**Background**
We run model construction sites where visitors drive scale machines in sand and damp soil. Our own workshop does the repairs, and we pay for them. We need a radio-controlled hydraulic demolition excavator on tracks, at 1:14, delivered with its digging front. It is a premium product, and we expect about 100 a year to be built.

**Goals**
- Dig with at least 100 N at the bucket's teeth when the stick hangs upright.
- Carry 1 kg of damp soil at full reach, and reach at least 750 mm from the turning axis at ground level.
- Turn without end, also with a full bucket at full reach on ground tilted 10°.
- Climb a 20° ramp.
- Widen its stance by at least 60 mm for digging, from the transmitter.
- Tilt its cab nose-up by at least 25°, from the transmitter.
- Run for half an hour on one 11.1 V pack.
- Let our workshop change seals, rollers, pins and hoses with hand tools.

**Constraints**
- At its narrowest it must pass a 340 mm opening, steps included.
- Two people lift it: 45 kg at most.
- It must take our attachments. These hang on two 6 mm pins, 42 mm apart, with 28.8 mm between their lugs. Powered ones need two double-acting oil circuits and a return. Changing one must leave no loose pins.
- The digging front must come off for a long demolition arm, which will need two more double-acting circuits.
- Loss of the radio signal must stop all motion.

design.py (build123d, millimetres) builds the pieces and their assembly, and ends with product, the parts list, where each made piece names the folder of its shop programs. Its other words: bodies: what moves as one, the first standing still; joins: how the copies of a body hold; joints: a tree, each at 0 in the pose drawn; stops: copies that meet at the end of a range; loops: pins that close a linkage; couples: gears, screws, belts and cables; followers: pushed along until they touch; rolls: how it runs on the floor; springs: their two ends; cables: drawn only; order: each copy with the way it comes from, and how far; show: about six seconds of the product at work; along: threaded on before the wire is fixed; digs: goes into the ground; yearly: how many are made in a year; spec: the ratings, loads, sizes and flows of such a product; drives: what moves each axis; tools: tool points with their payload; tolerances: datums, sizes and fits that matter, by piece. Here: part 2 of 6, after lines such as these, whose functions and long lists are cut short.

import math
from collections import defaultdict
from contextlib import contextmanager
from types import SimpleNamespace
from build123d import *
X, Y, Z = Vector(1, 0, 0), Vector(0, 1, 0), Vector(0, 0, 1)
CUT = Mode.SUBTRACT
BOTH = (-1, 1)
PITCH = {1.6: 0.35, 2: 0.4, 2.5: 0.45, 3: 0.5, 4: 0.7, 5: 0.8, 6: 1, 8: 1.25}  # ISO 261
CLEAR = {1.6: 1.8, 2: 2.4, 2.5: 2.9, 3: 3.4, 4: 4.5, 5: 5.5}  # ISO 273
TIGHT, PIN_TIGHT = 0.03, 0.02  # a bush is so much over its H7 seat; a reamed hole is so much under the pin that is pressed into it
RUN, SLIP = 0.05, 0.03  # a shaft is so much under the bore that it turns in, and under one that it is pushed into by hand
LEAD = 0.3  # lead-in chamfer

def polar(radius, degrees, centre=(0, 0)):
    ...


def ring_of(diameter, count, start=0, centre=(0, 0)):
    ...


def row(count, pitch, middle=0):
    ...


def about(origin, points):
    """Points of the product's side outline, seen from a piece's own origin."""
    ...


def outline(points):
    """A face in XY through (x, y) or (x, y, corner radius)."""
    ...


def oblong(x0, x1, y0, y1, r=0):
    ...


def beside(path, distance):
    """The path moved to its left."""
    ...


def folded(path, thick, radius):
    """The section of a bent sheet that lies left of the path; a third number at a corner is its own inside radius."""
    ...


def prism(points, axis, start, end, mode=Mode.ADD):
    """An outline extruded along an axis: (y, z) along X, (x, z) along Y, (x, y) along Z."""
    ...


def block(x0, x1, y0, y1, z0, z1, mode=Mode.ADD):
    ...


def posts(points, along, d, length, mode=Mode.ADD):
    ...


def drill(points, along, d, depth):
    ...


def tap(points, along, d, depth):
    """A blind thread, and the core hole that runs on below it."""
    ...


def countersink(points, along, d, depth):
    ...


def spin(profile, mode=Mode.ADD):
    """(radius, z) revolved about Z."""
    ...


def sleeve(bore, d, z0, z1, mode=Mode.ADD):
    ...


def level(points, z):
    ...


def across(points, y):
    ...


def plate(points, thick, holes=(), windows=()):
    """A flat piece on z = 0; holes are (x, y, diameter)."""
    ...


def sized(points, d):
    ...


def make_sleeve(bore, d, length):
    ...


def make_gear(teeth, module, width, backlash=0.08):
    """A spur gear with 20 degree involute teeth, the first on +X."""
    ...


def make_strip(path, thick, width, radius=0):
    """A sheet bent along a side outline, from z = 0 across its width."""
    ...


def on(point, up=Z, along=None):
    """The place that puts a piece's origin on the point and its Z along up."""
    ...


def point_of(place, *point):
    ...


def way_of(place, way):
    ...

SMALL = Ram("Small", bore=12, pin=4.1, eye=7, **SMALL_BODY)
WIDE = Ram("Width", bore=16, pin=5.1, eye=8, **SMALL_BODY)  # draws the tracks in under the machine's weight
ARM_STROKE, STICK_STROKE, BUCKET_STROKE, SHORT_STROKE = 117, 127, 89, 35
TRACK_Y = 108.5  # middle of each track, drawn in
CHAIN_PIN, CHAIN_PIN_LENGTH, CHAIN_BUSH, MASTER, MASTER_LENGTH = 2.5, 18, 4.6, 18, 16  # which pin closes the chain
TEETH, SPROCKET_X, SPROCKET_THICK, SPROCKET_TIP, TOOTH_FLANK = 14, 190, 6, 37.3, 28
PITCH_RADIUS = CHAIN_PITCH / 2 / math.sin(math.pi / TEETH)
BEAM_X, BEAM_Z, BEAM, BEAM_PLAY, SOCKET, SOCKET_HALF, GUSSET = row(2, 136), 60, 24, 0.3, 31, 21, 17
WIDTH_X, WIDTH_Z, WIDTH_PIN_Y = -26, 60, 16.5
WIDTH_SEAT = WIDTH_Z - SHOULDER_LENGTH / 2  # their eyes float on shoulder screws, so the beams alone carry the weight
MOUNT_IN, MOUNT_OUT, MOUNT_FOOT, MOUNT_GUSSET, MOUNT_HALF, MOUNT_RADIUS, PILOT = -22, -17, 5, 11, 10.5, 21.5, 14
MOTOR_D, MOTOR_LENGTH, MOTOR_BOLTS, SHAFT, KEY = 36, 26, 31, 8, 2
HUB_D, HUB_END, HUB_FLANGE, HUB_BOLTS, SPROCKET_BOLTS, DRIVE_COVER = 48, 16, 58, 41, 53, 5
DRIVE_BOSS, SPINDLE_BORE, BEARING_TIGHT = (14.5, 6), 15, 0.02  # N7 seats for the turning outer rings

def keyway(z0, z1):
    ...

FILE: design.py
def make_sprocket():
    seat = CHAIN_BUSH / 2 + 0.15
    root = (-seat / math.sin(math.radians(TOOTH_FLANK)), 0)
    with BuildPart() as sprocket:
        with BuildSketch():
            Circle(SPROCKET_TIP)
            with PolarLocations(PITCH_RADIUS, TEETH, 90):
                add(outline([*(polar(11, s * TOOTH_FLANK, root) for s in BOTH), (*root, seat)]), mode=CUT)
            Circle(HUB_D / 2 + 0.1, mode=CUT)
            with PolarLocations(SPROCKET_BOLTS / 2, 7):
                Circle(CLEAR[2] / 2, mode=CUT)
        extrude(amount=SPROCKET_THICK)
    return sprocket.part


def make_drive_cover():
    """Takes the motor's key; its boss reaches into the spindle."""
    bore, boss, low = (SHAFT + RUN) / 2, DRIVE_BOSS[0] / 2, -DRIVE_BOSS[1]
    with BuildPart() as cover:
        spin([(bore, low), (boss - LEAD, low), (boss, low + LEAD), (boss, 0), (HUB_D / 2, 0), (HUB_D / 2, 2.5), (HUB_D / 2 - 0.5, 3), (17.5, 3), (15.5, DRIVE_COVER), (bore, DRIVE_COVER)])
        keyway(low, DRIVE_COVER)
        drill(level(ring_of(HUB_BOLTS, 12), 0), Z, CLEAR[2], 3)
    return cover.part


def make_circlip(groove, outside):
    with BuildPart() as clip:
        sleeve(groove, outside, 0, 1.2)
        block(0, outside, -1, 1, 0, 1.2, CUT)
    return clip.part


# ---------------------------------------------------------------- centre frame and slewing ring

TUB_X, TUB_Y, TUB_LOW, TUB_FLOOR, TUB_WALL, TOP_THICK = 86, 78, 40, 3, 6, 5
TUB_TOP = BEAM_Z + BEAM / 2 + BEAM_PLAY
RING_LOW = TUB_TOP + TOP_THICK
TUB_SCREWS = [(x, y) for x in (TUB_WALL / 2 - TUB_X, -53, 53, TUB_X - TUB_WALL / 2) for y in row(2, 132)]
TOW_Y = row(2, 76)
WIDTH_CAP_Y = TRACK_Y - WIDTH_PIN_Y - WIDE.shortest(SHORT_STROKE)
TEE_X, TEE_BLOCK, TEE_Z, TEE_SCREWS = 43, (10, 16, 26), row(3, 7, 15), row(2, 10)  # shares the drain and the two width lines between the sides
SLEW_BORE, SLEW_D, SLEW_WIDTH, SLEW_Z = 70, 100, 13, 84  # crossed roller bearing
SLEW_TOP = SLEW_Z + SLEW_WIDTH
DECK_Z, DECK_THICK = 108, 4
DECK_TOP = DECK_Z + DECK_THICK
RING_D, RING_BOLTS, HUB_SCREWS, GEAR_SCREWS = 120, [polar(55, a) for a in (0, 44, 112, 135, -135, -112, -44)], ring_of(56, 6), ring_of(42, 6, 30)
RING_DOWELS, HUB_DOWELS, DOWEL, NIP = [polar(55, a) for a in (78, -78)], ring_of(56, 2, 30), (4, 8), 0.2  # each ring of the bearing stands so far proud of its seat
RING_STEPS, RING_HEADS = [(56, 97.5), (53, 89)], 36  # radius and top of the two lower steps; the bolt heads under each edge are dimples
MODULE, GEAR_TEETH, PINION_TEETH, GEAR_WIDTH, CLAMP_THICK = 1, 55, 17, 7, 3
GEAR_Z, PINION_X, PINION_BORE = SLEW_TOP + CLAMP_THICK, -MODULE * (GEAR_TEETH + PINION_TEETH) / 2, SHAFT + SLIP
SWIVEL_D, SWIVEL_FLANGE, SLEEVE_D, CHANNELS, CHANNEL_PITCH = 24, 4, 35, 7, 5.6
SWIVEL_LOW, SLEEVE_LENGTH = TUB_TOP - SWIVEL_FLANGE, (CHANNELS + 1) * CHANNEL_PITCH
SWIVEL_PORTS, SWIVEL_SCREWS, SLEEVE_PINS = ring_of(15.5, CHANNELS), ring_of(31, 3), ring_of(30.4, 3, 0)
SLEEVE_PIN, SWIVEL_CLIP_Z = (2.5, 8), DECK_TOP + SLEEVE_LENGTH + 0.2
SWIVEL_TOP, SWIVEL_NECK, COVE = SWIVEL_CLIP_Z + 3.3, 22, (5, 0.55)  # the oil grooves are coves of that diameter and depth
CHANNEL_Z = row(CHANNELS, CHANNEL_PITCH, DECK_TOP + SLEEVE_LENGTH / 2)
SWIVEL_SEAL_Z = row(CHANNELS + 1, CHANNEL_PITCH, DECK_TOP + SLEEVE_LENGTH / 2)
SLEEVE_PORTS = [(Vector(*polar(SLEEVE_D / 2, 35 * (-1) ** k), z), Vector(*polar(1, 35 * (-1) ** k))) for k, z in enumerate(CHANNEL_Z)]


def make_centre_frame():
    guide, bay = BEAM / 2 + BEAM_PLAY, BEAM_X[1] - BEAM / 2 - TUB_WALL
    with BuildPart() as tub:
        block(-TUB_X, TUB_X, -TUB_Y, TUB_Y, TUB_LOW, TUB_TOP)
        for s in BOTH:
            block(s * TUB_X, s * (TUB_X + 4), -TUB_Y, TUB_Y, TUB_LOW, TUB_LOW + TUB_FLOOR + 1)
            for y, reach in [(y, 4) for y in row(2, 2 * TUB_Y - 6)] + [(y, 9) for y in row(2, 88)] + [(0, 7)]:
                prism([(s * TUB_X, TUB_LOW), (s * (TUB_X + reach), TUB_LOW), (s * (TUB_X + reach), BEAM_Z - 6), (s * (TUB_X + 3), TUB_TOP), (s * TUB_X, TUB_TOP)], Y, y - 3, y + 3)
        prism(oblong(-bay, bay, 4 - TUB_Y, TUB_Y - 4, 4), Z, TUB_LOW + TUB_FLOOR, TUB_TOP, CUT)
        block(6 - bay, bay - 6, -TUB_Y, TUB_Y, TUB_LOW + 7, TUB_TOP, CUT)
        for x in BEAM_X:
            block(x - guide, x + guide, -TUB_Y, TUB_Y, BEAM_Z - guide, TUB_TOP, CUT)
        seats = [(WIDTH_X, s * WIDTH_CAP_Y) for s in BOTH]
        prism(oblong(WIDTH_X - 5, WIDTH_X + 5, -WIDTH_CAP_Y - 5, WIDTH_CAP_Y + 5, 3), Z, TUB_LOW, WIDTH_SEAT)
        tap(level(seats, WIDTH_SEAT), -Z, 4, 10)
        drill([(TEE_X, y, TUB_LOW) for y in TEE_SCREWS], Z, CLEAR[2], TUB_FLOOR)
        tap(level(TUB_SCREWS, TUB_TOP), -Z, 3, 7)
    return tub.part


def make_tee_block():
    thick, wide, high = TEE_BLOCK
    with BuildPart() as tee:
        block(*row(2, thick), *row(2, wide), 0, high)
        drill([(0, -wide / 2, z) for z in TEE_Z], Y, 3 - PITCH[3], wide)
        for way, out in ((X, thick / 2), (Y, wide / 2), (-Y, wide / 2)):
            tap([Z * z - way * out for z in TEE_Z], way, 3, 3.6)
        tap([(0, y, 0) for y in TEE_SCREWS], Z, 2, 4)
    return tee.part


def make_top_plate():
    holes = sized(TUB_SCREWS, CLEAR[3]) + sized(HUB_DOWELS, DOWEL[0]) + sized(HUB_SCREWS, CLEAR[4]) + sized(SWIVEL_SCREWS, 3) + [(0, 0, SWIVEL_D + 0.3)]
    return plate(oblong(-TUB_X - 4, TUB_X + 4, -TUB_Y, TUB_Y, 3), TOP_THICK, holes)


def make_towing_eye():
    return plate([(0, -TOP_THICK), (0, 0), (8, 0), (8, 2), (-3, 8, 4), (-12, 4, 5), (-10, -TOP_THICK - 3, 4)], 4, [(-5.5, 0, 4)])


def make_slew_hub():
    seat, top = SLEW_BORE / 2, SLEW_TOP - NIP
    with BuildPart() as hub:
        spin([(SWIVEL_D / 2 + 0.1, RING_LOW), (52, RING_LOW), (52, RING_LOW + 2.5), (seat + 3.5, RING_LOW + 2.5), (seat + 3.5, SLEW_Z), (seat, SLEW_Z), (seat, top - 0.5), (seat - 0.5, top), (SWIVEL_D / 2 + 0.1, top)])
        tap(level(HUB_SCREWS, RING_LOW), Z, 4, 8.5)
        drill(level(HUB_DOWELS, RING_LOW), Z, DOWEL[0] - PIN_TIGHT, DOWEL[1] / 2 + 2)
        tap(level(GEAR_SCREWS, top), -Z, 3, 8)
    return hub.part


def make_slew_ring():
    seat, low, top = SLEW_D / 2, RING_LOW + 3.5, DECK_Z - NIP
    (middle_r, middle_z), (low_r, low_z), r = *RING_STEPS, RING_D / 2
    with BuildPart() as ring:
        spin([(seat - 4, low), (low_r - 0.5, low), (low_r, low + 0.5), (low_r, low_z), (middle_r - 0.5, low_z), (middle_r, low_z + 0.5), (middle_r, middle_z),
              (r - 0.5, middle_z), (r, middle_z + 0.5), (r, top), (seat + 0.5, top), (seat, top - 0.5), (seat, SLEW_Z), (seat - 4, SLEW_Z)])
        for radius, z in RING_STEPS:
            with Locations((0, 0, z - 1.8)), PolarLocations(radius, RING_HEADS, 5):
                Cylinder(1.25, 2.4, rotation=(0, 90, 0), mode=CUT)
        tap(level(RING_BOLTS, top), -Z, 4, 9)
        drill(level(RING_DOWELS, top), -Z, DOWEL[0] - PIN_TIGHT, DOWEL[1] / 2 + 2)
    return ring.part


def make_slew_clamp():
    with BuildPart() as clamp:
        sleeve(SWIVEL_D + 1, SLEW_BORE + 7, 0, CLAMP_THICK)
        drill(level(GEAR_SCREWS, 0), Z, CLEAR[3], CLAMP_THICK)
    return clamp.part


def make_slew_gear():
    with BuildPart() as gear:
        add(make_gear(GEAR_TEETH, MODULE, GEAR_WIDTH))
        drill([(0, 0, 0)], Z, SWIVEL_D + 0.1, GEAR_WIDTH)
        countersink(level(GEAR_SCREWS, GEAR_WIDTH), -Z, 3, GEAR_WIDTH)
    return gear.part


def make_slew_pinion():
    """Case-hardened, so that its thin rim stays tough; it slides over the key and is set with retaining compound."""
    with BuildPart() as pinion:
        add(make_gear(PINION_TEETH, MODULE, GEAR_WIDTH))
        drill([(0, 0, 0)], Z, PINION_BORE, GEAR_WIDTH)
        keyway(0, GEAR_WIDTH)
    return pinion.part


def make_swivel_spindle():
    """Each of seven drillings, plugged on top, leads from a port in the flange to its own groove.

    The sleeve's seals go on over a ramp, and the cross holes lie below the surface in coves, so that no seal meets a sharp edge.
    """
    r, neck, top = (SWIVEL_D - RUN) / 2, SWIVEL_NECK / 2, SWIVEL_TOP
    with BuildPart() as spindle:
        spin([(0, SWIVEL_LOW), (19, SWIVEL_LOW), (19, TUB_TOP), (r, TUB_TOP), (r, SWIVEL_CLIP_Z - 2), (neck + 0.3, SWIVEL_CLIP_Z), (neck, SWIVEL_CLIP_Z), (neck, top - LEAD), (neck - LEAD, top), (0, top)])
        sleeve(SWIVEL_NECK - 1, SWIVEL_D, SWIVEL_CLIP_Z, SWIVEL_CLIP_Z + 1.3, CUT)  # DIN 471
        with Locations(*[(0, 0, z) for z in CHANNEL_Z]):
            Torus(r - COVE[1] + COVE[0] / 2, COVE[0] / 2, rotation=(0, 0, 25), mode=CUT)
        for (x, y), z in zip(SWIVEL_PORTS, CHANNEL_Z):
            out = Vector(x, y).normalized()
            drill([(x, y, SWIVEL_LOW)], Z, 3.3, top - SWIVEL_LOW)
            drill([(x, y, SWIVEL_LOW)], Z, 4, 5.2)
            drill([(x, y, top)], -Z, 4, 5.2)
            drill([out * r + Z * z], -out, 1.6, r - math.hypot(x, y))
        drill(level(SWIVEL_SCREWS, SWIVEL_LOW), Z, CLEAR[3], SWIVEL_FLANGE)
    return spindle.part


def make_swivel_sleeve():
    """Floats on the spindle; three pins in notches of the deck turn it, so that it takes no side load."""
    with BuildPart() as piece:
        sleeve(SWIVEL_D, SLEEVE_D, DECK_TOP, DECK_TOP + SLEEVE_LENGTH)
        chamfer(piece.edges().filter_by(GeomType.CIRCLE), 0.5)
        for z in SWIVEL_SEAL_Z:
            sleeve(SWIVEL_D - 1, SWIVEL_D + 2.4, z - 1, z + 1, CUT)
        for port, out in SLEEVE_PORTS:
            drill([port], -out, 3, 4)
            drill([port], -out, 2.5, SLEEVE_D / 2 - 8)
        drill(level(SLEEVE_PINS, DECK_TOP), Z, SLEEVE_PIN[0] - PIN_TIGHT, SLEEVE_PIN[1] - DECK_THICK + 0.5)
    return piece.part



FOOT, RAM_FOOT, RAM_HEAD = (-15, 194), (-60, 121), (-140, 372)  # base boom on the deck; the boom cylinders' two ends
EXCHANGE = [(-124, 407), (-193, 383)]
ELBOW, STICK_RAM_FOOT, STICK_RAM_HEAD = (-481, 485), (-243, 464), (-519, 546)
WRIST, BUCKET_RAM_FOOT, KNEE, ROCKER_FOOT, LINK_FOOT = (-450, 332), (-550, 513), (-514, 374), (-464, 362), (-492, 329)
TOOL_PINS = [(-456, 308), (-498, 308)]
RAM_Y, PIVOT_PIN, LINK_PIN = 30.5, 8, 6
TOWER_IN, TOWER_THICK, TOWER_BOSS, EAR_IN, EAR_THICK = 18.5, 5, 1.5, 36, 4

# ---------------------------------------------------------------- deck and house

HOUSE_HALF, HOUSE_REAR, HOUSE_TOP, SKIRT_LOW, SILL, SKIN, SEAM = 110, 222, 192, 105, 122, 1, 0.8
DECK_HALF, BOX_FRONT, BOX_TOP, WELL_Y, WELL_REAR, WALL_X, CAB_REAR = HOUSE_HALF - SKIN, -108, 157, 44, 44, -29, -18
ROOF_THICK, ROOF_HALF, FLANGE = 1.5, 100, 10
ROOF_TOP = HOUSE_TOP - SKIN - 0.2
ROOF_LOW = ROOF_TOP - ROOF_THICK
PILLARS = [(57, -93), (211, -95.5), (211, 95.5), (84.5, 86), (-23, 63)]
DOOR_HEEL, DOOR_TUBE, DOOR_TUBE_LENGTH, DOOR_PIN, DOOR_BORE = 4, 4.7, 30, 3, 3.1
DOOR_AXIS = DECK_HALF - DOOR_TUBE / 2
DOORS = {"Locker door": (-1, 18, 66, 1, 31), "Cooler door": (-1, 66, HOUSE_REAR, -1, 137), "Pump door": (1, 118, HOUSE_REAR - 1, 1, 126),
         "Valve door": (1, 44, 118, -1, 110), "Box door": (1, BOX_FRONT, -59, 1, -96)}  # side, the two seams, the end that hinges, the latch
LATCH_Z, DOOR_SWING, LOUVRE_SWING, BOX_LAMP = 145, 109.4, 97, (80, 130)
MAGNET, MAGNET_BRACKET, MAGNET_UP, HATCH_MAGNETS, HOOD_MAGNETS = (6, 2), (19, 8, 12, 1.5), 15, row(2, 26), [(171, -86.5), (171, 66)]
LOUVRE = [(69, 132, 1), (126, 132, 1), (126, 177, 1), (84, 177, 1), (84, 159, 1), (69, 159, 1)]
LOUVRE_SCREWS = [(77, 134), (124, 134), (124, 175), (86, 175), (77, 157.2)]
MESH = [(137, 174, 2), (201, 172, 3), (215, 144, 2), (159, 135, 2), (144, 154, 40)]
HOOD, HOOD_HIGH, HOOD_OPENING, HOOD_WINDOWS = (120, 219, -92, 72), 19.5, (130, 214, -82, 62), row(4, 22, 169)
HOOD_SHOULDER, HOOD_LEAN, HOOD_WINDOW_Z, MESH_THICK = HOOD_HIGH - 4, 3, (6, 13.5), 0.5  # the left side leans in so far up to the shoulder
HOOD_FRAME = [(122, 3.4, 1), (215, 3.4, 1), (213, 15.5, 2), (162, 17.5, 200), (126, 16.3, 3)]
HATCHES, HATCH = [(90, 0), (10, 72)], (48, 40)
RAIL_WIRE, RAIL_BEND, RAIL_HIGH, RAIL_MID, RAIL_LONG, RAIL_RETURN = 2, 5, 60, 38, 50, 35
RAIL_AT, SIDE_RAIL_AT, GRAB_RAILS, TRIM_CABLE_AT = (63, -95), (53, 78), [(x, 95) for x in (123, 178)], (48, 69)
CAB_HINGE, CAB_Y, CAB_HALF = (-8, 174), -77, 33
POST_Y, POST_THICK, BRACKET_THICK, BAY_X = 29, 5, 4, 13
LUG_HIGH, LUG_THICK, TAPPED_LUG = 14, 2.5, 6
CAB_RAM_HEAD = (CAB_REAR + LUG_HIGH, DECK_TOP + LUG_HIGH)
CAB_RAM_FOOT = (CAB_RAM_HEAD[0] + SMALL.shortest(SHORT_STROKE), DECK_TOP + LUG_HIGH)
CAB_PIN, CAB_PIN_HEAD, CAB_PIN_KEEPER = 5, (8, 1), polar(5.2, 135, CAB_HINGE)
TILT_STOP = 8  # a sleeve on the rod ends the tilt
BALLAST_SCREWS, REAR_WALL = [(y, z) for y in row(2, 64) for z in (128, 162)], 3
GROMMET, WALL_GROMMETS = 6, [(y, 181) for y in row(2, 156)]

# Machinery under the roof
VALVE_X, VALVE_HALF, VALVE_HIGH, SPOOL, SPOOL_Z, SECTION = 110, 18, 26, 8, 125, 13
# One pump feeds each block. Each has a track, and the boom, which takes nearly all the oil of one pump, does not share with slew, stick and bucket.
SECTIONS = {-1: ("cab", "spare", "long arm 1", "long arm 2", "width", "left travel", "boom"), 1: ("right travel", "slew", "stick", "bucket", "tool 1", "tool 2")}
VALVE_BLOCKS = {"Left valve block": (-1, len(SECTIONS[-1])), "Right valve block": (1, len(SECTIONS[1]))}  # side, sections
VALVE_END, VALVE_OUT, GALLERY, GALLERY_X, WORK_PORT_X, WORK_PORT, SPOOL_TURN = 5.5, 104, 4.2, row(3, 11), row(2, 11), 2, 45
SPOOL_PLAY, SPOOL_NECK, SPOOL_SLOT, SPOOL_HEAD, SPOOL_SEAL_X, SPOOL_CLIP_X = 0.01, 5, (2.1, 1.2), (10, 4), (-16, 15.5), -VALVE_HALF - 0.1
SPOOL_TIP, SPOOL_STEP = 6, -13.6  # the far end is thinner, so that its seal passes the cross holes untouched
SPLINE, TONGUE, CARRIER_THICK, STAND_OFF, SERVO_EAR = 4.8, (2, 2.5), 2, 14, 2.5  # the 21-tooth output of a micro servo, and its coupling's tongue
SERVO_X, SERVO_HOLES = VALVE_X + VALVE_HALF + STAND_OFF + CARRIER_THICK + SERVO_EAR, (-19.2, 8.6)
PUMP_X, PUMP_Z, PUMP_GAP, PUMP_LENGTH, PUMP_FEET = 189, 131, 26, 28, row(2, 36)
AISLE_Y = (len(SECTIONS[-1]) - len(SECTIONS[1])) * SECTION / 2  # the pumps face each other here, and their hoses pass between the blocks
SHELF_Z, SHELF_THICK, SHELF_POSTS = 150, 3, [(166.5, -76), (166.5, 76), (214.5, -45), (214.5, 45)]
TANK_X, TANK_Y, TANK_TOP, TANK_WALL, TANK_BACK, TANK_ROOF, TANK_CORNER, BAFFLE_X = (-15, 80), (46, 93), 179, 5, 4, 14, 6.5, 30
RETURN_Y, RETURN_Z, TANK_RETURNS, TANK_DRAINS, SUCTION_X, SUCTION_Z, FILTER_X, FILLER = 60, 171.5, row(4, 12, 52), row(4, 7, 60), (54, 69), 123, 4, (10, 80)
TANK_FEET, GASKET, GASKET_FITTED, TANK_PANE, TANK_FRAME = [(x, y) for x in (TANK_X[0] + TANK_WALL / 2, TANK_X[1] - TANK_WALL / 2) for y in (66, 82)], 1, 0.8, 2, 2
RELIEF_AT, RELIEF_VALVE, RELIEF_PORTS = (34, 33), (26, 18, 13), [(x, y) for x in row(2, 9) for y in row(2, 9)]
BOARD_AT, BOARD, BOARD_HOLES, BOARD_LIFT = (72, -34), (32, 60), [(0, y) for y in row(2, 52)], 5
BOARD_SOCKETS = ("left brow", "right brow", "cab post", "beacon", "tool box", "6V in", "left rear", "left tail", "right rear", "right tail")  # J1 to J10
BOARD_PLUGS = dict(zip(BOARD_SOCKETS, [(x, y) for x in row(2, 21) for y in row(5, 9.5)]))
RECEIVER_AT, REGULATOR_AT, BATTERY_AT, BATTERY, BATTERY_PAD = (157, 94), (153, -94), (189, -9), (44, 138, 34), 1
STRAP_Y, STRAP_THICK, SMALL_FUSE_AT, TOOL_FUSE_AT = (-12, 0), 1, (189, -94), (193, 96)


def valve_length(sections):
    return sections * SECTION + 2 * VALVE_END


def valve_middle(s, sections):
    return s * (VALVE_OUT - valve_length(sections) / 2)


def valve_feet(sections):
    return [(x, y) for x, y in zip(row(2, 2 * VALVE_HALF - 4.8), row(2, (sections - 2) * SECTION))]


def feed_y(s, sections):
    """The pump's port and the two to the tank stand on top, between the two inmost sections."""
    return -s * (sections - 2) * SECTION / 2


def stand_offs(sections):
    return [(y, z) for y in row(2, valve_length(sections) - VALVE_END) for z in row(2, 18, SPOOL_Z)]


SPOOL_Y = {name: y for s, sections in VALVE_BLOCKS.values() for name, y in zip(SECTIONS[s], row(sections, SECTION, valve_middle(s, sections)))}
VALVE_SCREWS = [(VALVE_X + x, valve_middle(s, sections) + y) for s, sections in VALVE_BLOCKS.values() for x, y in valve_feet(sections)]
PUMP_SCREWS = [(PUMP_X + x, AISLE_Y + s * (PUMP_GAP + PUMP_LENGTH) / 2) for x in PUMP_FEET for s in BOTH]
RELIEF_SCREWS = [(RELIEF_AT[0] + x, RELIEF_AT[1]) for x in row(2, 19)]
SLEW_MOTOR_SCREWS = ring_of(MOTOR_BOLTS, 4, 45, (PINION_X, 0))


def door_axis(name):
    s, front, rear, end, _ = DOORS[name]
    return (rear - SEAM / 2 - DOOR_HEEL if end > 0 else front + SEAM / 2 + DOOR_HEEL), s * DOOR_AXIS


def make_deck():
    nose = RAM_FOOT[0] - 12
    edge = [(HOUSE_REAR, -DECK_HALF), (HOUSE_REAR, DECK_HALF), (BOX_FRONT - 8, DECK_HALF, 3), (BOX_FRONT - 8, WELL_Y, 3), (nose, WELL_Y, 3), (nose, -WELL_Y, 3), (-40, -62, 10), (CAB_REAR + 1, -62, 3), (CAB_REAR + 1, -DECK_HALF)]
    holes = [(STAIR_RAIL_PATH[-1][0], y, RAIL_WIRE + 0.4) for y in STAIR_RAIL_Y] + [(PINION_X, 0, PILOT + 0.1), (MIRROR_AT[0] + MIRROR_PATH[0][0], MIRROR_AT[1], RAIL_WIRE + 0.1)]
    holes += sized(VALVE_SCREWS + TANK_FEET, CLEAR[2.5]) + sized(PUMP_SCREWS + RELIEF_SCREWS, 3) + sized(map(door_axis, DOORS), DOOR_PIN - PIN_TIGHT) + sized(RING_DOWELS, DOWEL[0])
    with BuildPart() as deck:
        add(plate(edge, DECK_THICK, holes + sized(about([-v for v in BOARD_AT], BOARD_HOLES), 3)))
        countersink(level(RING_BOLTS, DECK_THICK), -Z, 4, DECK_THICK)
        countersink(level(SLEW_MOTOR_SCREWS, 0), Z, 3, DECK_THICK)
        with BuildSketch() as centre:
            Circle(SWIVEL_D / 2 + 0.5)
            with PolarLocations(SWIVEL_D / 2 + 1.5, len(SLEEVE_PINS)):
                Rectangle(7, SLEEVE_PIN[0] + 0.6)
        extrude(centre.sketch, amount=DECK_THICK, mode=CUT)
    return deck.part


def make_tower():
    (x, z), (u, v) = FOOT, RAM_FOOT
    edge = [(u - 11, DECK_TOP), (x + 50, DECK_TOP), (x + 11, z + 13, 12), (x - 13, z + 13, 12), (u + 16, v + 13, 14), (u - 11, v + 9, 8)]
    window = [(x - 20, DECK_TOP + 10, 5), (x + 14, DECK_TOP + 10, 5), (x + 4, z - 34, 5), (x - 10, z - 34, 5)]
    return plate(about(FOOT, edge), TOWER_THICK, about(FOOT, [(*FOOT, PIVOT_PIN), (*RAM_FOOT, LINK_PIN)]), [about(FOOT, window)])


def make_tower_boss():
    """Keeps a boom cylinder's eye off the tower, and so its barrel off the boom."""
    return make_sleeve(LINK_PIN, 12, TOWER_BOSS)


def make_ram_lug():
    low = DECK_TOP - RAM_FOOT[1]
    return plate([(-11, low), (14, low), (7, 8.5, 7), (-9, 8.5, 8)], EAR_THICK, [(0, 0, LINK_PIN)])


def make_cab_bracket():
    low = DECK_TOP - CAB_HINGE[1]
    return plate([(-6, low), (18, low), (6.5, 7, 6), (-6, 7, 6)], BRACKET_THICK, [(0, 0, CAB_PIN)])


def make_tilt_lug(thick, hole):
    return plate([(-5, -LUG_HIGH), (5, -LUG_HIGH), (5, 5, 5), (-5, 5, 5)], thick, [(0, 0, hole)])


def make_magnet_bracket():
    """Its magnet sits on the origin; it widens toward the foot that is welded."""
    length, wide, foot, thick = MAGNET_BRACKET
    return plate([(-foot / 2, -MAGNET_UP), (foot / 2, -MAGNET_UP), (wide / 2, length - MAGNET_UP, 2), (-wide / 2, length - MAGNET_UP, 2)], thick)


def make_rear_wall():
    return plate(oblong(-88, 88, DECK_TOP, ROOF_LOW), REAR_WALL, sized(BALLAST_SCREWS, CLEAR[4]) + sized(WALL_GROMMETS, GROMMET))


def make_grommet(wall):
    with BuildPart() as grommet:
        sleeve(4, GROMMET + 3, -1, wall + 1)
        sleeve(GROMMET, GROMMET + 3, 0, wall, CUT)
    return grommet.part


def make_pillar(length):
    with BuildPart() as pillar:
        posts([(0, 0, 0)], Z, 6, length)
        tap([(0, 0, length)], -Z, 3, 8)
    return pillar.part


def make_left_skirt():
    front, seam, rear, top = CAB_REAR + 1, DOORS["Locker door"][1] - SEAM / 2, HOUSE_REAR - SEAM / 2, SILL - SEAM / 2
    return plate([(front, SKIRT_LOW), (rear, SKIRT_LOW), (rear, top), (seam, top), (seam, 181), (16, 181), (9, 170, 2), (-8, 170, 2), (front, 156, 2)], SKIN)


def make_right_skirt():
    return plate(oblong(BOX_FRONT, HOUSE_REAR - SEAM / 2, SKIRT_LOW, SILL - SEAM / 2), SKIN)


def make_side_panel(s, edge, windows=(), origin=(0, 0)):
    """A panel of the house's side, its top edge bent in over the roof."""
    section = [(HOUSE_HALF, SKIRT_LOW), (HOUSE_HALF, HOUSE_TOP), (HOUSE_HALF - FLANGE, HOUSE_TOP)]
    xs, span = [p[0] - origin[0] for p in edge], sorted(s * y - origin[1] for y in (HOUSE_HALF - FLANGE - 1, HOUSE_HALF + 1))
    with BuildPart() as panel:
        prism([(s * y - origin[1], z, r) for y, z, r in folded(section, SKIN, 4)], X, min(xs), max(xs))
        prism(about((origin[0], 0), edge), Y, *span, Mode.INTERSECT)
        for window in windows:
            prism(about((origin[0], 0), window), Y, *span, CUT)
    return panel.part


def make_door(name):
    s, front, rear, _, _ = DOORS[name]
    front, rear, low = front + SEAM / 2, rear - SEAM / 2, SILL + SEAM / 2
    edge = {"Locker door": [(front, low), (rear, low), (rear, HOUSE_TOP + 1), (50, HOUSE_TOP + 1), (50, 186.5), (36, 181, 20), (front, 181)],
            "Box door": [(front, low), (rear, low), (rear, BOX_TOP - 1.5), (front, BOX_TOP - 1.5, 10)]}.get(name, oblong(front, rear, low, HOUSE_TOP + 1))
    windows = {"Cooler door": [[(*p, 1) for p in closed_beside(LOUVRE, 4)], MESH], "Pump door": [oblong(x - 6, x + 6, z - 1, z + 1, 1) for x, z in zip(row(5, -1.5, 193), row(5, 4.8, 155))]}
    x, y = door_axis(name)
    with BuildPart() as door:
        add(make_side_panel(s, edge, windows.get(name, ()), (x, y)))
        if name == "Cooler door":
            drill(across(about((x, 0), LOUVRE_SCREWS), -HOUSE_HALF - y), Y, 1.6, SKIN)
    return door.part


def closed_beside(points, distance):
    """A closed outline, drawn anticlockwise, moved inward."""
    return beside([points[-1], *points, points[0]], distance)[1:-1]


def inset(points, distance):
    turn = 1 if sum(a[0] * b[1] - b[0] * a[1] for a, b in zip(points, [*points[1:], points[0]])) > 0 else -1
    return [(*p, *old[2:]) for p, old in zip(closed_beside(points, distance * turn), points)]


def make_tank_panel():
    front, rear, low = DOORS["Box door"][2] + SEAM / 2, DOORS["Valve door"][1] - SEAM / 2, SILL - SEAM / 2
    return make_side_panel(1, [(front, low), (rear, low), (rear, HOUSE_TOP + 1), (WALL_X, HOUSE_TOP + 1), (WALL_X, 185), (-45, BOX_TOP, 4), (front, BOX_TOP)])


def make_louvre():
    slots = [oblong(73 if z < 157 else 88, 122, z - 0.9, z + 0.9) for z in row(9, 4.3, 154.5)]
    return plate(LOUVRE, SKIN, sized(LOUVRE_SCREWS, CLEAR[1.6]), slots)


def make_mesh():
    pitch, face = 3.4, outline(inset(MESH, 1))
    spots = [(x + k % 2 * pitch / 2, z) for k, z in enumerate(row(13, pitch * 0.87, 154.5)) for x in row(24, pitch, 176)]
    return plate(inset(MESH, -2), 0.5, sized([p for p in spots if face.is_inside(p)], 2))


def make_latch():
    return plate(oblong(-3, 3, -3.5, 3.5, 1), SKIN, windows=[oblong(-1.6, 1.6, -2, -0.8)])


def make_tool_box():
    """Its top is notched where the door lifts off its pin."""
    hinge = door_axis("Box door")[0]
    with BuildPart() as cover:
        add(make_strip([(WALL_X, ROOF_LOW), (WALL_X, BOX_TOP), (BOX_FRONT, BOX_TOP, 10), (BOX_FRONT, DECK_TOP)], SKIN, DECK_HALF - WELL_Y - SKIN))
        block(hinge - 3, hinge + 3, BOX_TOP - SKIN, BOX_TOP, 0, DOOR_TUBE + 0.5, CUT)
        drill([(BOX_FRONT, BOX_LAMP[1] + 8, DECK_HALF - BOX_LAMP[0])], X, 2.5, SKIN)
    return cover.part


def make_well_wall():
    return plate([(BOX_FRONT, DECK_TOP), (WELL_REAR - 14, DECK_TOP), (WELL_REAR - 14, 165, 4), (WELL_REAR, 170), (WELL_REAR, ROOF_LOW), (WALL_X, ROOF_LOW), (WALL_X, BOX_TOP), (BOX_FRONT, BOX_TOP, 11)], SKIN, [(*RAM_FOOT, 12)])


def make_bay_wall():
    """Closes the house behind the cab; the cab's cylinder passes through it."""
    width = DECK_HALF - WELL_Y
    with BuildPart() as wall:
        add(make_strip([(49, ROOF_LOW), (49, 179), (BAY_X, 179), (BAY_X, DECK_TOP)], SKIN, width))
        prism(oblong(DECK_TOP - 9, DECK_TOP + 44, -WELL_Y - CAB_Y - 12, -WELL_Y - CAB_Y + 12, 4), X, BAY_X, BAY_X + SKIN, CUT)
    return wall.part


def hatch_outline(spot, margin):
    return oblong(*row(2, HATCH[0] + 2 * margin, spot[0]), *row(2, HATCH[1] + 2 * margin, spot[1]), 4 + margin)


def make_roof():
    rear = HOUSE_REAR - SEAM / 2
    edge = [(rear, -ROOF_HALF), (rear, ROOF_HALF), (WALL_X, ROOF_HALF), (WALL_X, WELL_Y), (WELL_REAR, WELL_Y, 3), (WELL_REAR, -WELL_Y), (48, -WELL_Y), (48, -ROOF_HALF)]
    feet = [(RAIL_AT[0] + x, RAIL_AT[1] + y) for x, y, _ in (RAIL_PATH[0], RAIL_PATH[-1], (RAIL_POST_X, 0, 0))]
    feet += [(SIDE_RAIL_AT[0] + x, SIDE_RAIL_AT[1]) for x in (0, SIDE_RAIL_LONG)] + [TRIM_CABLE_AT]
    feet += [(x, y) for middle, y in GRAB_RAILS for x in row(2, GRAB_SPAN, middle)] + [(STAIR_RAIL_PATH[0][0], y) for y in STAIR_RAIL_Y]
    return plate(edge, ROOF_THICK, sized(PILLARS, CLEAR[3]) + sized(feet, RAIL_WIRE + 0.1), [oblong(*HOOD_OPENING, 5), *(hatch_outline(spot, -3) for spot in HATCHES)])


def make_hatch():
    return plate(hatch_outline((0, 0), 0), SKIN, windows=[oblong(-5, 5, -1.5, 1.5, 1.5)])


def make_hatch_lip():
    return plate(hatch_outline((0, 0), -3.3), ROOF_THICK, windows=[inset(hatch_outline((0, 0), -3.3), 4)])


def hood_window(x):
    low, high = HOOD_WINDOW_Z
    return [(x - 9.5, low, 1.5), (x + 8.5, low, 1.5), (x + 9, high, 1.5), (x - 7.5, high, 1.5)]


def make_hood_frame():
    return plate(HOOD_FRAME, SKIN, windows=[hood_window(x) for x in HOOD_WINDOWS])


def make_hood_mesh():
    pitch, middle = 2.2, sum(HOOD_WINDOW_Z) / 2
    spots = [(u, z) for x in HOOD_WINDOWS for k, z in enumerate(row(3, pitch, middle)) for u in row(6 + k % 2, pitch, x)]
    return plate(inset(HOOD_FRAME, 0.5), MESH_THICK, sized(spots, 1.3))


def make_hood():
    """The engine hood over the battery; its lip sits in the roof."""
    x0, x1, y0, y1 = HOOD
    wall = 1.8
    with BuildPart() as hood:
        for t, mode in ((0, Mode.ADD), (wall, CUT)):
            for z, front, rear, left, right in ((0, 0, 0, 0, 0), (HOOD_SHOULDER - 0.8 * t, 6, 2, HOOD_LEAN, 10), (HOOD_HIGH - t, 14, 24, 10, 26)):
                with BuildSketch(Plane.XY.offset(z)):
                    add(outline(oblong(x0 + front + t, x1 - rear - t, y0 + left + t, y1 - right - t, 5 - t)))
            loft(ruled=True, mode=mode)
        prism(oblong(x0 + 1, x1 - 1, y0 + 1, y1 - 1, 4), Z, 0, 1.5)
        opening = oblong(*HOOD_OPENING, 5)
        prism(inset(opening, 0.4), Z, -ROOF_THICK, 0)
        prism(inset(opening, 2.4), Z, -ROOF_THICK, 1.5, CUT)
        posts(level(HOOD_MAGNETS, 0), Z, MAGNET[0] + 2, MAGNET[1] + 1)
        drill(level(HOOD_MAGNETS, 0), Z, MAGNET[0] + 0.2, MAGNET[1])
        for x in HOOD_WINDOWS:
            prism(hood_window(x), Y, y0, y0 + 6, CUT)
        posts([EXHAUST - EXHAUST_WAY * 8], EXHAUST_WAY, 13, 8)
        drill([EXHAUST], EXHAUST_WAY, 13, 10)
    return hood.part


EXHAUST, EXHAUST_WAY = Vector(210, 62, 14.5), Vector(0.45, 0.6, 1).normalized()


def make_stair_bar():
    """Its far end is mitred to the rail's slope."""
    with BuildPart() as bar:
        posts([(0, 0, 0)], Z, RAIL_WIRE, STAIR_BAR + RAIL_WIRE)
        split(bisect_by=Plane((0, 0, STAIR_BAR), z_dir=(math.tan(math.radians(STAIR_LEAN)), 0, 1)), keep=Keep.BOTTOM)
    return bar.part


def make_exhaust():
    with BuildPart() as pipe:
        spin([(4, 0), (6, 0), (6, 2), (5, 2), (5, 9), (5.6, 9), (5.6, 10), (4, 10)])
    return pipe.part


RAIL_PATH = [(0, 0, 0), (0, 0, RAIL_HIGH - 9), (9, 0, RAIL_HIGH), (RAIL_LONG, 0, RAIL_HIGH), (RAIL_LONG, RAIL_RETURN, RAIL_HIGH - 2), (RAIL_LONG, RAIL_RETURN, 0)]
MID_RAIL_PATH = [(RAIL_WIRE / 2, 0, RAIL_MID), (RAIL_LONG, 0, RAIL_MID), (RAIL_LONG, RAIL_RETURN - RAIL_WIRE / 2, RAIL_MID)]
RAIL_POST_X, KICK_Z = RAIL_LONG - RAIL_BEND - 1, (8, 18)
SIDE_RAIL_LONG, SIDE_RAIL_BARS, SIDE_POST_X, SIDE_POST_THICK = 34, (16, 36), 10.5, 1.5
SIDE_RAIL_PATH = [(0, 0, 0), (0, 0, RAIL_HIGH), (SIDE_RAIL_LONG, 0, RAIL_HIGH), (SIDE_RAIL_LONG, 0, 0)]
STAIR_RAIL_PATH = [(WALL_X + 5, 0, ROOF_LOW), (WALL_X + 5, 0, 223), (-77, 0, 223), (BOX_FRONT - 4, 0, BOX_TOP - 6), (BOX_FRONT - 4, 0, DECK_Z)]
STAIR_RAIL_Y, STAIR_BAR_Z, GRAB_SPAN, GRAB_HIGH = (58, 97), 195, 50, 9
GRAB_PATH = [(-GRAB_SPAN / 2, 0, 0), (-GRAB_SPAN / 2, 0, GRAB_HIGH), (GRAB_SPAN / 2, 0, GRAB_HIGH), (GRAB_SPAN / 2, 0, 0)]
LOOP_WIRE, LOOP_HALF, LOOP_OUT = 1.6, 5, 17
LOOP_PATH = [(-LOOP_HALF, 0, 0), (-LOOP_HALF, 0, LOOP_OUT), (LOOP_HALF, 0, LOOP_OUT), (LOOP_HALF, 0, 0)]
STAIR_LEAN = math.degrees(math.atan2(STAIR_RAIL_PATH[2][0] - STAIR_RAIL_PATH[3][0], STAIR_RAIL_PATH[2][2] - STAIR_RAIL_PATH[3][2]))

STAIR_BAR = STAIR_RAIL_PATH[0][0] - STAIR_RAIL_PATH[2][0] + (STAIR_RAIL_PATH[2][2] - STAIR_BAR_Z) * math.tan(math.radians(STAIR_LEAN)) - RAIL_WIRE / 2 * (1 + 1 / math.cos(math.radians(STAIR_LEAN)))
MIRROR_AT = (BOX_FRONT, 90, 130)
MIRROR_PATH = [(-RAIL_WIRE / 2, 0, DECK_Z - MIRROR_AT[2]), (-RAIL_WIRE / 2, 0, 0), (-9, 0, 0), (-14, 16, 0), (-14, 16, 16)]  # its leg stands in the deck


def make_kick_plate():
    edge = RAIL_WIRE / 2
    return plate([(edge, KICK_Z[0]), (RAIL_POST_X - edge, KICK_Z[0]), (RAIL_POST_X - edge, KICK_Z[1] - 3), (10, KICK_Z[1] - 3, 2), (7, KICK_Z[1], 2), (edge, KICK_Z[1])], SKIN)


def make_gusset_post():
    """Stands behind the right railing, whose rear leg is x = 0; it has a gusset under its arm, and two small brackets."""
    front, rear, arm, top, leg = SIDE_POST_X - 1, SIDE_POST_X + 1, SIDE_RAIL_BARS[1], RAIL_HIGH + 1, RAIL_WIRE / 2
    edge = [(front, ROOF_THICK), (rear, ROOF_THICK), (rear, arm - 7), (rear + 4.5, arm - 1), (rear + 4.5, arm + 1), (rear, arm + 1), (rear, top - 2), (rear + 5.5, top - 2), (rear + 5.5, top),
            (0, top), (0, top - 2), (front - 6, top - 2), (front - 6, top - 9, 1), (front, top - 9), (front, arm + 9), (front - 5, arm + 9, 1), (front - 5, arm + 3.5, 1), (front, arm + 3.5),
            (front, arm + 1), (leg, arm + 1), (leg, arm - 1), (front - 5, arm - 1), (front, arm - 7)]
    return plate(edge, SIDE_POST_THICK, [(front - 2.5, top - 5, 2), (front - 2, arm + 6.2, 2)])


def make_mirror():
    with BuildPart() as head:
        prism(oblong(-5, 5, -5, 14, 3), X, -2.5, 2.5)
        fillet(head.edges().group_by(Axis.X)[0], 1.5)
        drill([(0, 0, -5)], Z, RAIL_WIRE + 0.2, 5)
    return head.part


def make_air_cleaner():
    """The black drum on the roof, on its saddle."""
    r, high, half = 15, 21, 20
    with BuildPart() as drum:
        posts([(0, -half, high)], Y, 2 * r, 2 * half)
        fillet(drum.edges().filter_by(GeomType.CIRCLE), 4)
        for y in row(2, 22):
            prism([(-13, 0), (13, 0), (9, high - 8), (-9, high - 8)], Y, y - 2, y + 2)
            posts([(0, y - 1.5, high)], Y, 2 * r + 1.5, 3)
        posts([(0, -half, high + 4)], -Y, 12, 3)
        drill([(0, 3 - half, high)], Y, 2 * r - 6, 2 * half)
    return drum.part


def make_oil_cooler():
    """The ribbed canister on the tool box."""
    with BuildPart() as can:
        spin([(0, 0), (8, 0), (8, 4), (6.5, 4), (6.5, 52), (9, 52), (9, 56), (4, 58), (0, 58)])
        with Locations((0, 0, 28)), PolarLocations(7, 10):
            Box(3, 1.6, 48)
    return can.part


SMALL_LAMP, REAR_LAMP = (4, 1, 7.5, -3, 2.5), (5, 4, 13, -1.5, 5.5)  # half width, underside, top, back, front


def make_work_lamp(half, low, top, back, front):
    """Stands on z = 0 and shines along X."""
    with BuildPart() as lamp:
        block(-3, 2, -2, 2, 0, low)
        prism(oblong(-half, half, low, top, 1.5), X, back, front)
    return lamp.part


def make_lamp_lens(half, low, top, _, front):
    with BuildPart() as lens:
        prism(inset(oblong(-half, half, low, top, 1), 0.7), X, front, front + 0.7)
    return lens.part


# ---------------------------------------------------------------- counterweight

WEIGHT_ROWS = [(SKIRT_LOW, 280, 0), (128, 281, 0), (152, 280, 0), (174, 277, 0), (186, 274, 0), (190.5, 271, 2), (HOUSE_TOP, 267, 5)]  # z, rear, how far the sides draw in
TAIL_TAPER, TAIL_CORNER, TAIL_FLAT, RELIEF = 10, 10, 68, 1.6
WEIGHT_ROOM, ROOM_LOW, ROOM_TOP, BALLAST_THICK, BALLAST_PLATES = 267, SKIRT_LOW + 4.5, 186, 15, 2
TAIL_LAMPS, TAIL_LAMP, TAIL_SEAT, TAIL_TURN = [(y, z) for y in row(2, 160) for z in (121, 137)], (9, 3.2), 275, 16
ANTENNAS, EYE_BOLTS, WEIGHT_LAMPS = [(243, y) for y in row(2, 138)], [(254.5, y) for y in row(2, 180)], [(263, y) for y in row(2, 120)]
TRAY_THICK, TRAY_REAR, TRAY_SCREWS, TRAY_PINS = 10, 281, [(x, y) for x in (232, 256) for y in row(2, 150)], (10, 45)
TRAY_PIN, BUMPER_ROWS = (4, 7), [(94, 2, 0.5), (111, 7, 3)]  # the pin's shank; z, and how far the bumper stands out behind and to the sides
LANCE, LANCE_OUT, LANCE_CLAMPS, LANCE_SLEEVE = ((2, 199), (38, 94)), 4.5, (13.5, 83), (6, 13)


def flank(s):
    """A side of the tail: X runs rearward along it from the house."""
    return Pos(HOUSE_REAR, s * DECK_HALF, 0) * Rot(Z=-s * TAIL_TAPER)


def tail_plan(rear, front=HOUSE_REAR, inward=0, round_by=8):
    half = lambda x: DECK_HALF - inward - (x - HOUSE_REAR) * math.tan(math.radians(TAIL_TAPER))
    right = [(front, half(front)), (rear - TAIL_CORNER, half(rear - TAIL_CORNER), round_by), (rear, TAIL_FLAT, 100)]
    return right + [(x, -y, *r) for x, y, *r in right[::-1]]


def tail_lamp(y, z):
    c, s = polar(1, math.copysign(TAIL_TURN, y))
    return on((TAIL_SEAT, y, z), (c, s, 0), (-s, c, 0))


def weight_body(shift=0):
    with BuildPart() as body:
        for z, rear, inward in WEIGHT_ROWS:
            with BuildSketch(Plane.XY.offset(z)):
                add(outline(tail_plan(rear + shift, HOUSE_REAR - 9, inward)))
        loft(ruled=True)
    return body.part


def weight_room():
    """Open toward the house; bosses stand in it up to the ballast."""
    with BuildPart() as room:
        prism(tail_plan(WEIGHT_ROOM, inward=6), Z, ROOM_LOW, ROOM_TOP)
        posts([(WEIGHT_ROOM, y, z) for y, z in BALLAST_SCREWS], -X, 10, WEIGHT_ROOM - HOUSE_REAR - BALLAST_PLATES * BALLAST_THICK, CUT)
    return room.part


def make_counterweight():
    rear = TRAY_REAR + 2
    with BuildPart() as panels:
        prism([(-54, 146, 3), (54, 146, 3), (64, 158, 20), (70, HOUSE_TOP + 1), (-70, HOUSE_TOP + 1), (-64, 158, 20)], X, WEIGHT_ROOM - 4, rear)
        prism(oblong(-54, 54, 116, 140, 2), X, WEIGHT_ROOM, rear)
        add(weight_body(-RELIEF), mode=CUT)
    with BuildPart() as shell:
        add(weight_body())
        block(HOUSE_REAR - 10, HOUSE_REAR, -HOUSE_HALF - 2, HOUSE_HALF + 2, SKIRT_LOW, HOUSE_TOP, CUT)
        add(panels.part, mode=CUT)
        prism([(-6, 182, 2), (6, 182, 2), (11, HOUSE_TOP + 1), (-11, HOUSE_TOP + 1)], X, WEIGHT_ROOM + 3, rear, CUT)
        for y, z in TAIL_LAMPS:
            with BuildSketch(Plane(tail_lamp(y, z))) as seat:
                Ellipse(TAIL_LAMP[0] + 2, TAIL_LAMP[1] + 1.5)
            extrude(seat.sketch, amount=6, dir=X, mode=CUT)
        add(weight_room(), mode=CUT)
        drill([(rear, y, z) for y, z in TAIL_LAMPS], -X, 4.2, 25)
        tap([(HOUSE_REAR + BALLAST_PLATES * BALLAST_THICK, y, z) for y, z in BALLAST_SCREWS], X, 4, 8.5)
        drill(level(TRAY_SCREWS, SKIRT_LOW), Z, 3, ROOM_LOW - SKIRT_LOW)
        for points, d in ((EYE_BOLTS, 3), (ANTENNAS, 4.1), ([(x - 6, y) for x, y in WEIGHT_LAMPS], 2.2)):
            drill(level(points, HOUSE_TOP), -Z, d, HOUSE_TOP - ROOM_TOP)
    return shell.part


def make_ballast():
    return plate([(-92, 112, 5), (92, 112, 5), (92, 174, 5), (50, 174, 8), (46, 184, 3), (-46, 184, 3), (-50, 174, 8), (-92, 174, 5)], BALLAST_THICK, sized(BALLAST_SCREWS, CLEAR[4]))


def make_tray():
    with BuildPart() as tray:
        add(plate(tail_plan(TRAY_REAR, round_by=0), TRAY_THICK))
        countersink(level(TRAY_SCREWS, 0), Z, 3, TRAY_THICK)
        for s in BOTH:
            drill([point_of(flank(s), x, 0, TRAY_THICK / 2) for x in TRAY_PINS], way_of(flank(s), -Y * s), TRAY_PIN[0], TRAY_PIN[1] + 1)
    return tray.part


def make_bumper():
    """Lies against the tray's rear edge, and flares toward its top."""
    inner = tail_plan(TRAY_REAR, round_by=0)[1:-1]
    x, half = inner[0][:2]
    with BuildPart() as bumper:
        for z, out, wide in BUMPER_ROWS:
            right = [(TRAY_REAR + out, TAIL_FLAT + wide / 2, 100), (x + out, half + wide), (x, half + wide)]
            with BuildSketch(Plane.XY.offset(z)):
                add(outline(inner + [(u, -v, *r) for u, v, *r in right[::-1]] + right))
        loft(ruled=True)
    return bumper.part


def make_tray_pin():
    r, shank = TRAY_PIN[0] / 2 - RUN, TRAY_PIN[1]
    with BuildPart() as pin:
        spin([(0, -shank), (r - LEAD, -shank), (r, LEAD - shank), (r, 0), (3.75, 0), (3.75, 2), (2.5, 4), (2.5, 7), (1.5, 8), (1.5, 13 - LEAD), (1.5 - LEAD, 13), (0, 13)])
    return pin.part


def make_tail_lens():
    with BuildPart() as lens:
        with BuildSketch():
            Ellipse(*TAIL_LAMP)
        extrude(amount=2)
    return lens.part


def make_led():
    with BuildPart() as led:
        spin([(0, 0), (1.9, 0), (1.9, 1), (1.5, 1), (1.5, 5.16, 1.45), (0, 5.16)])
        block(-1.5, 1.5, -0.25, 0.25, -4, 0)
    return led.part


def make_antenna():
    with BuildPart() as mast:
        spin([(0, -4), (2, -4), (2, 0), (3, 0), (3, 31), (7, 33), (7, 35.5), (9.5, 37.5), (9.5, 42), (7, 43.5), (0, 43.5)])
    return mast.part


def make_eye_bolt():
    with BuildPart() as bolt:
        spin([(0, -4.5), (1.5, -4.5), (1.5, 0), (3.5, 0), (2.5, 2.5), (0, 2.5)])
        with Locations(Plane((0, 0, 6.2), z_dir=Y)):
            Torus(4, 1.1)
    return bolt.part


LANCE_LENGTH = round(math.dist(*LANCE))


def make_lance():
    with BuildPart() as lance:
        spin([(0, 0), (1.5, 0), (2, 0.5), (2, LANCE_LENGTH - 8), (1.2, LANCE_LENGTH - 7), (1.2, LANCE_LENGTH - 0.5), (0.7, LANCE_LENGTH), (0, LANCE_LENGTH)])
    return lance.part


def make_lance_clamp():
    seat = -LANCE_OUT
    return plate([(-6, seat), (6, seat), (6, seat + 2.5), (3.6, seat + 2.5), (3.6, 3.8, 3), (-3.6, 3.8, 3), (-3.6, seat + 2.5), (-6, seat + 2.5)], 4, [(0, 0, 4.1)])


# ---------------------------------------------------------------- valves, pumps, tank and electrics

def make_valve_block(sections):
    """Pressure runs along the middle gallery, the return along the outer two, through the necks of the spools.

    Each port on top is drilled on across its bore into a blind twin, so that the oil presses the spool from both sides alike.
    """
    half, top, ys = valve_length(sections) / 2, DECK_TOP + VALVE_HIGH, row(sections, SECTION)
    s = -1 if sections == len(SECTIONS[-1]) else 1
    with BuildPart() as valve:
        block(-VALVE_HALF, VALVE_HALF, -half, half, DECK_TOP, top)
        spools = [(VALVE_HALF, y, SPOOL_Z) for y in ys]
        drill(spools, -X, SPOOL, VALVE_HALF - SPOOL_STEP)
        drill(spools, -X, SPOOL_TIP, 2 * VALVE_HALF)
        for x, d, to, depth in ((VALVE_HALF, SPOOL + 1.2, SPOOL, 0.6), (SPOOL_STEP, SPOOL - 0.2, SPOOL_TIP, 0.54)):  # cones lead the seals in
            with Locations(*[Plane((x, y, SPOOL_Z), z_dir=-X) for y in ys]):
                Cone(d / 2, to / 2, depth, align=(Align.CENTER, Align.CENTER, Align.MIN), mode=CUT)
        drill([(x, -half, SPOOL_Z) for x in GALLERY_X], Y, GALLERY, 2 * half)
        for end in BOTH:
            drill([(x, end * half, SPOOL_Z) for x in GALLERY_X], -Y * end, 5, 5.3)
        ports, feeds = [(x, y, top) for x in WORK_PORT_X for y in ys], [(x, feed_y(s, sections), top) for x in GALLERY_X]
        tap(ports + feeds, -Z, 5, 5.3)
        drill(ports, -Z, WORK_PORT, top - SPOOL_Z + SPOOL / 2 + 1)
        drill(feeds, -Z, 3, top - SPOOL_Z)
        tap(level(valve_feet(sections), DECK_TOP), Z, 2.5, 5)
        tap([(VALVE_HALF, y, z) for y, z in stand_offs(sections)], -X, 2.5, 5)
    return valve.part


def make_spool(stock=0):
    """Along Z from the block's middle, hardened and ground. Its slots lie in opposite pairs, so it carries no side load.

    Turned until the slots along X stand upright, it joins the front port to the pump and the rear one to the tank; those along Y do the reverse.
    """
    r, tip, head, end = (SPOOL - SPOOL_PLAY) / 2 + stock, (SPOOL_TIP - SLIP) / 2 + stock, VALVE_HALF + SPOOL_HEAD[1], -VALVE_HALF - 2.5
    (wide, deep), port = SPOOL_SLOT, WORK_PORT_X[1]
    with BuildPart() as spool:
        spin([(0, end), (tip - LEAD, end), (tip, end + LEAD), (tip, GALLERY_X[0]), (r, GALLERY_X[0]), (r, VALVE_HALF + 0.1), (SPOOL_HEAD[0] / 2, VALVE_HALF + 0.1), (SPOOL_HEAD[0] / 2, head), (0, head)])
        for z in GALLERY_X:
            sleeve(SPOOL_NECK, SPOOL + 1, *row(2, GALLERY, z), CUT)
        for z, d in zip(SPOOL_SEAL_X, (SPOOL_TIP, SPOOL)):
            sleeve(d - 1.65, d + 1, z - 0.7, z + 0.7, CUT)
        sleeve(4, SPOOL_TIP + 1, SPOOL_CLIP_X - 0.8, SPOOL_CLIP_X, CUT)  # DIN 6799
        for axis, way in ((X, 1), (Y, -1)):
            for a, b in ((-port - wide / 2, -0.5), (port - wide / 2, GALLERY_X[2] - 0.5)):
                for s in BOTH:
                    prism(oblong(-wide / 2, wide / 2, *sorted((way * a, way * b)), wide / 2 - 0.01), axis, *sorted((s * (SPOOL / 2 - deep), s * SPOOL)), CUT)
        upright_shut = Vector(*polar(1, SPOOL_TURN))
        drill([upright_shut * r + Z * z for z in WORK_PORT_X], -upright_shut, 1, 2 * r)
        block(-SPOOL_HEAD[0], SPOOL_HEAD[0], *row(2, TONGUE[0] + 0.4), head - TONGUE[1] - 0.3, head, CUT)
    return spool.part


def make_servo_coupling():
    """On the servo's spline, from the spool's head; its tongue floats in the slot."""
    with BuildPart() as coupling:
        posts([(0, 0, 0.2)], Z, 8, 3.3)
        block(-3.8, 3.8, *row(2, TONGUE[0]), -TONGUE[1], 0.2)
        drill([(0, 0, 3.5)], -Z, SPLINE, 2.9)
    return coupling.part


def make_servo():
    """Micro servo: the ears' underside is z = 0, the output stands on Z."""
    with BuildPart() as case:
        prism(oblong(-16.7, 6.1, -6.1, 6.1, 0.6), Z, -15.9, 6.8)
        prism(oblong(-21.45, 10.85, -6.1, 6.1, 1), Z, 0, SERVO_EAR)
        posts([(0, 0, 6.8)], Z, 11.6, 4)
        posts([(-6.6, 0, 6.8)], Z, 5.6, 4)
        drill([(0, 0, 10.8)], -Z, 4.9, 2)
        drill([(x, 0, 0) for x in SERVO_HOLES], Z, 2.2, SERVO_EAR)
    return case.part


def make_servo_spline():
    with BuildPart() as spline:
        posts([(0, 0, 8.8)], Z, SPLINE, 5)
    return spline.part


def make_servo_carrier(sections):
    """Stands off its own valve block, so that each servo lines up with its spool."""
    half = valve_length(sections) / 2
    holes = [(y, SPOOL_Z - x, 2) for y in row(sections, SECTION) for x in SERVO_HOLES] + sized(stand_offs(sections), CLEAR[2.5])
    return plate(oblong(-half, half, DECK_TOP + 0.5, SPOOL_Z + 23), CARRIER_THICK, holes, [oblong(*row(2, sections * SECTION), SPOOL_Z - 6.4, SPOOL_Z + 17)])


PUMP_PORTS, PUMP_MOTOR_SCREWS = {8: (0, -7), 5: (0, 7.5)}, ring_of(42, 2, 30)  # by their threads: inlet and outlet


def make_pump():
    """Gear pump with its relief valve: along Z from the motor's flange, its foot toward -Y."""
    foot = DECK_TOP - PUMP_Z
    with BuildPart() as pump:
        prism(oblong(-14, 14, foot, 14, 3), Z, 0, PUMP_LENGTH)
        block(-22, 22, foot, foot + 3, 8, PUMP_LENGTH - 8)
        prism(oblong(-22, 22, -14, 14, 3), Z, 0, 5)
        posts([(-10, 1.5, PUMP_LENGTH)], Z, 6, 4)
        for d, port in PUMP_PORTS.items():
            drill([(*port, PUMP_LENGTH)], -Z, d, 6)
        drill([(0, 0, 0)], Z, 9.1, 16.1)
        drill(level(PUMP_MOTOR_SCREWS, 0), Z, 3, 5)
        drill([(x, foot, PUMP_LENGTH / 2) for x in PUMP_FEET], Y, CLEAR[3], 3)
    return pump.part


def make_pump_shaft():
    """The hollow end of the pump's driving gear, which takes the motor's shaft by its flat."""
    with BuildPart() as shaft:
        posts([(0, 0, 1)], Z, 9, 15)
        drill([(0, 0, 1)], Z, 5.05, 13)
        block(2.03, 3, -2, 2, 4, 14)
    return shaft.part


def make_pump_stator():
    with BuildPart() as stator:
        with BuildSketch():
            SlotCenterToCenter(42, 7, rotation=30)
        extrude(amount=-2)
        posts([(0, 0, 0)], -Z, 35, 8)
        posts([(0, 0, 0)], -Z, 29, 37)
        drill([(0, 0, 0)], -Z, 5.05, 37)
        drill(level(PUMP_MOTOR_SCREWS, 0), -Z, CLEAR[3], 2)
    return stator.part


def make_pump_rotor():
    with BuildPart() as rotor:
        spin([(0, 13.9), (2.5, 13.9), (2.5, -37.05), (14.8, -37.05), (14.8, -8.3), (17.5, -8.3), (17.5, -39), (14, -42), (0, -42)])
        block(2, 3, -2, 2, 3.5, 14, CUT)
    return rotor.part


TANK_FACE = oblong(*TANK_X, DECK_TOP, TANK_TOP)
TANK_ROOM = oblong(TANK_X[0] + TANK_WALL, TANK_X[1] - TANK_WALL, DECK_TOP + TANK_WALL, TANK_TOP - TANK_ROOF, TANK_CORNER)
TANK_RIM = [(x, z) for x in row(5, (TANK_X[1] - TANK_X[0] - TANK_WALL) / 4, sum(TANK_X) / 2) for z in (DECK_TOP + TANK_WALL / 2, TANK_TOP - TANK_ROOF + 4)]
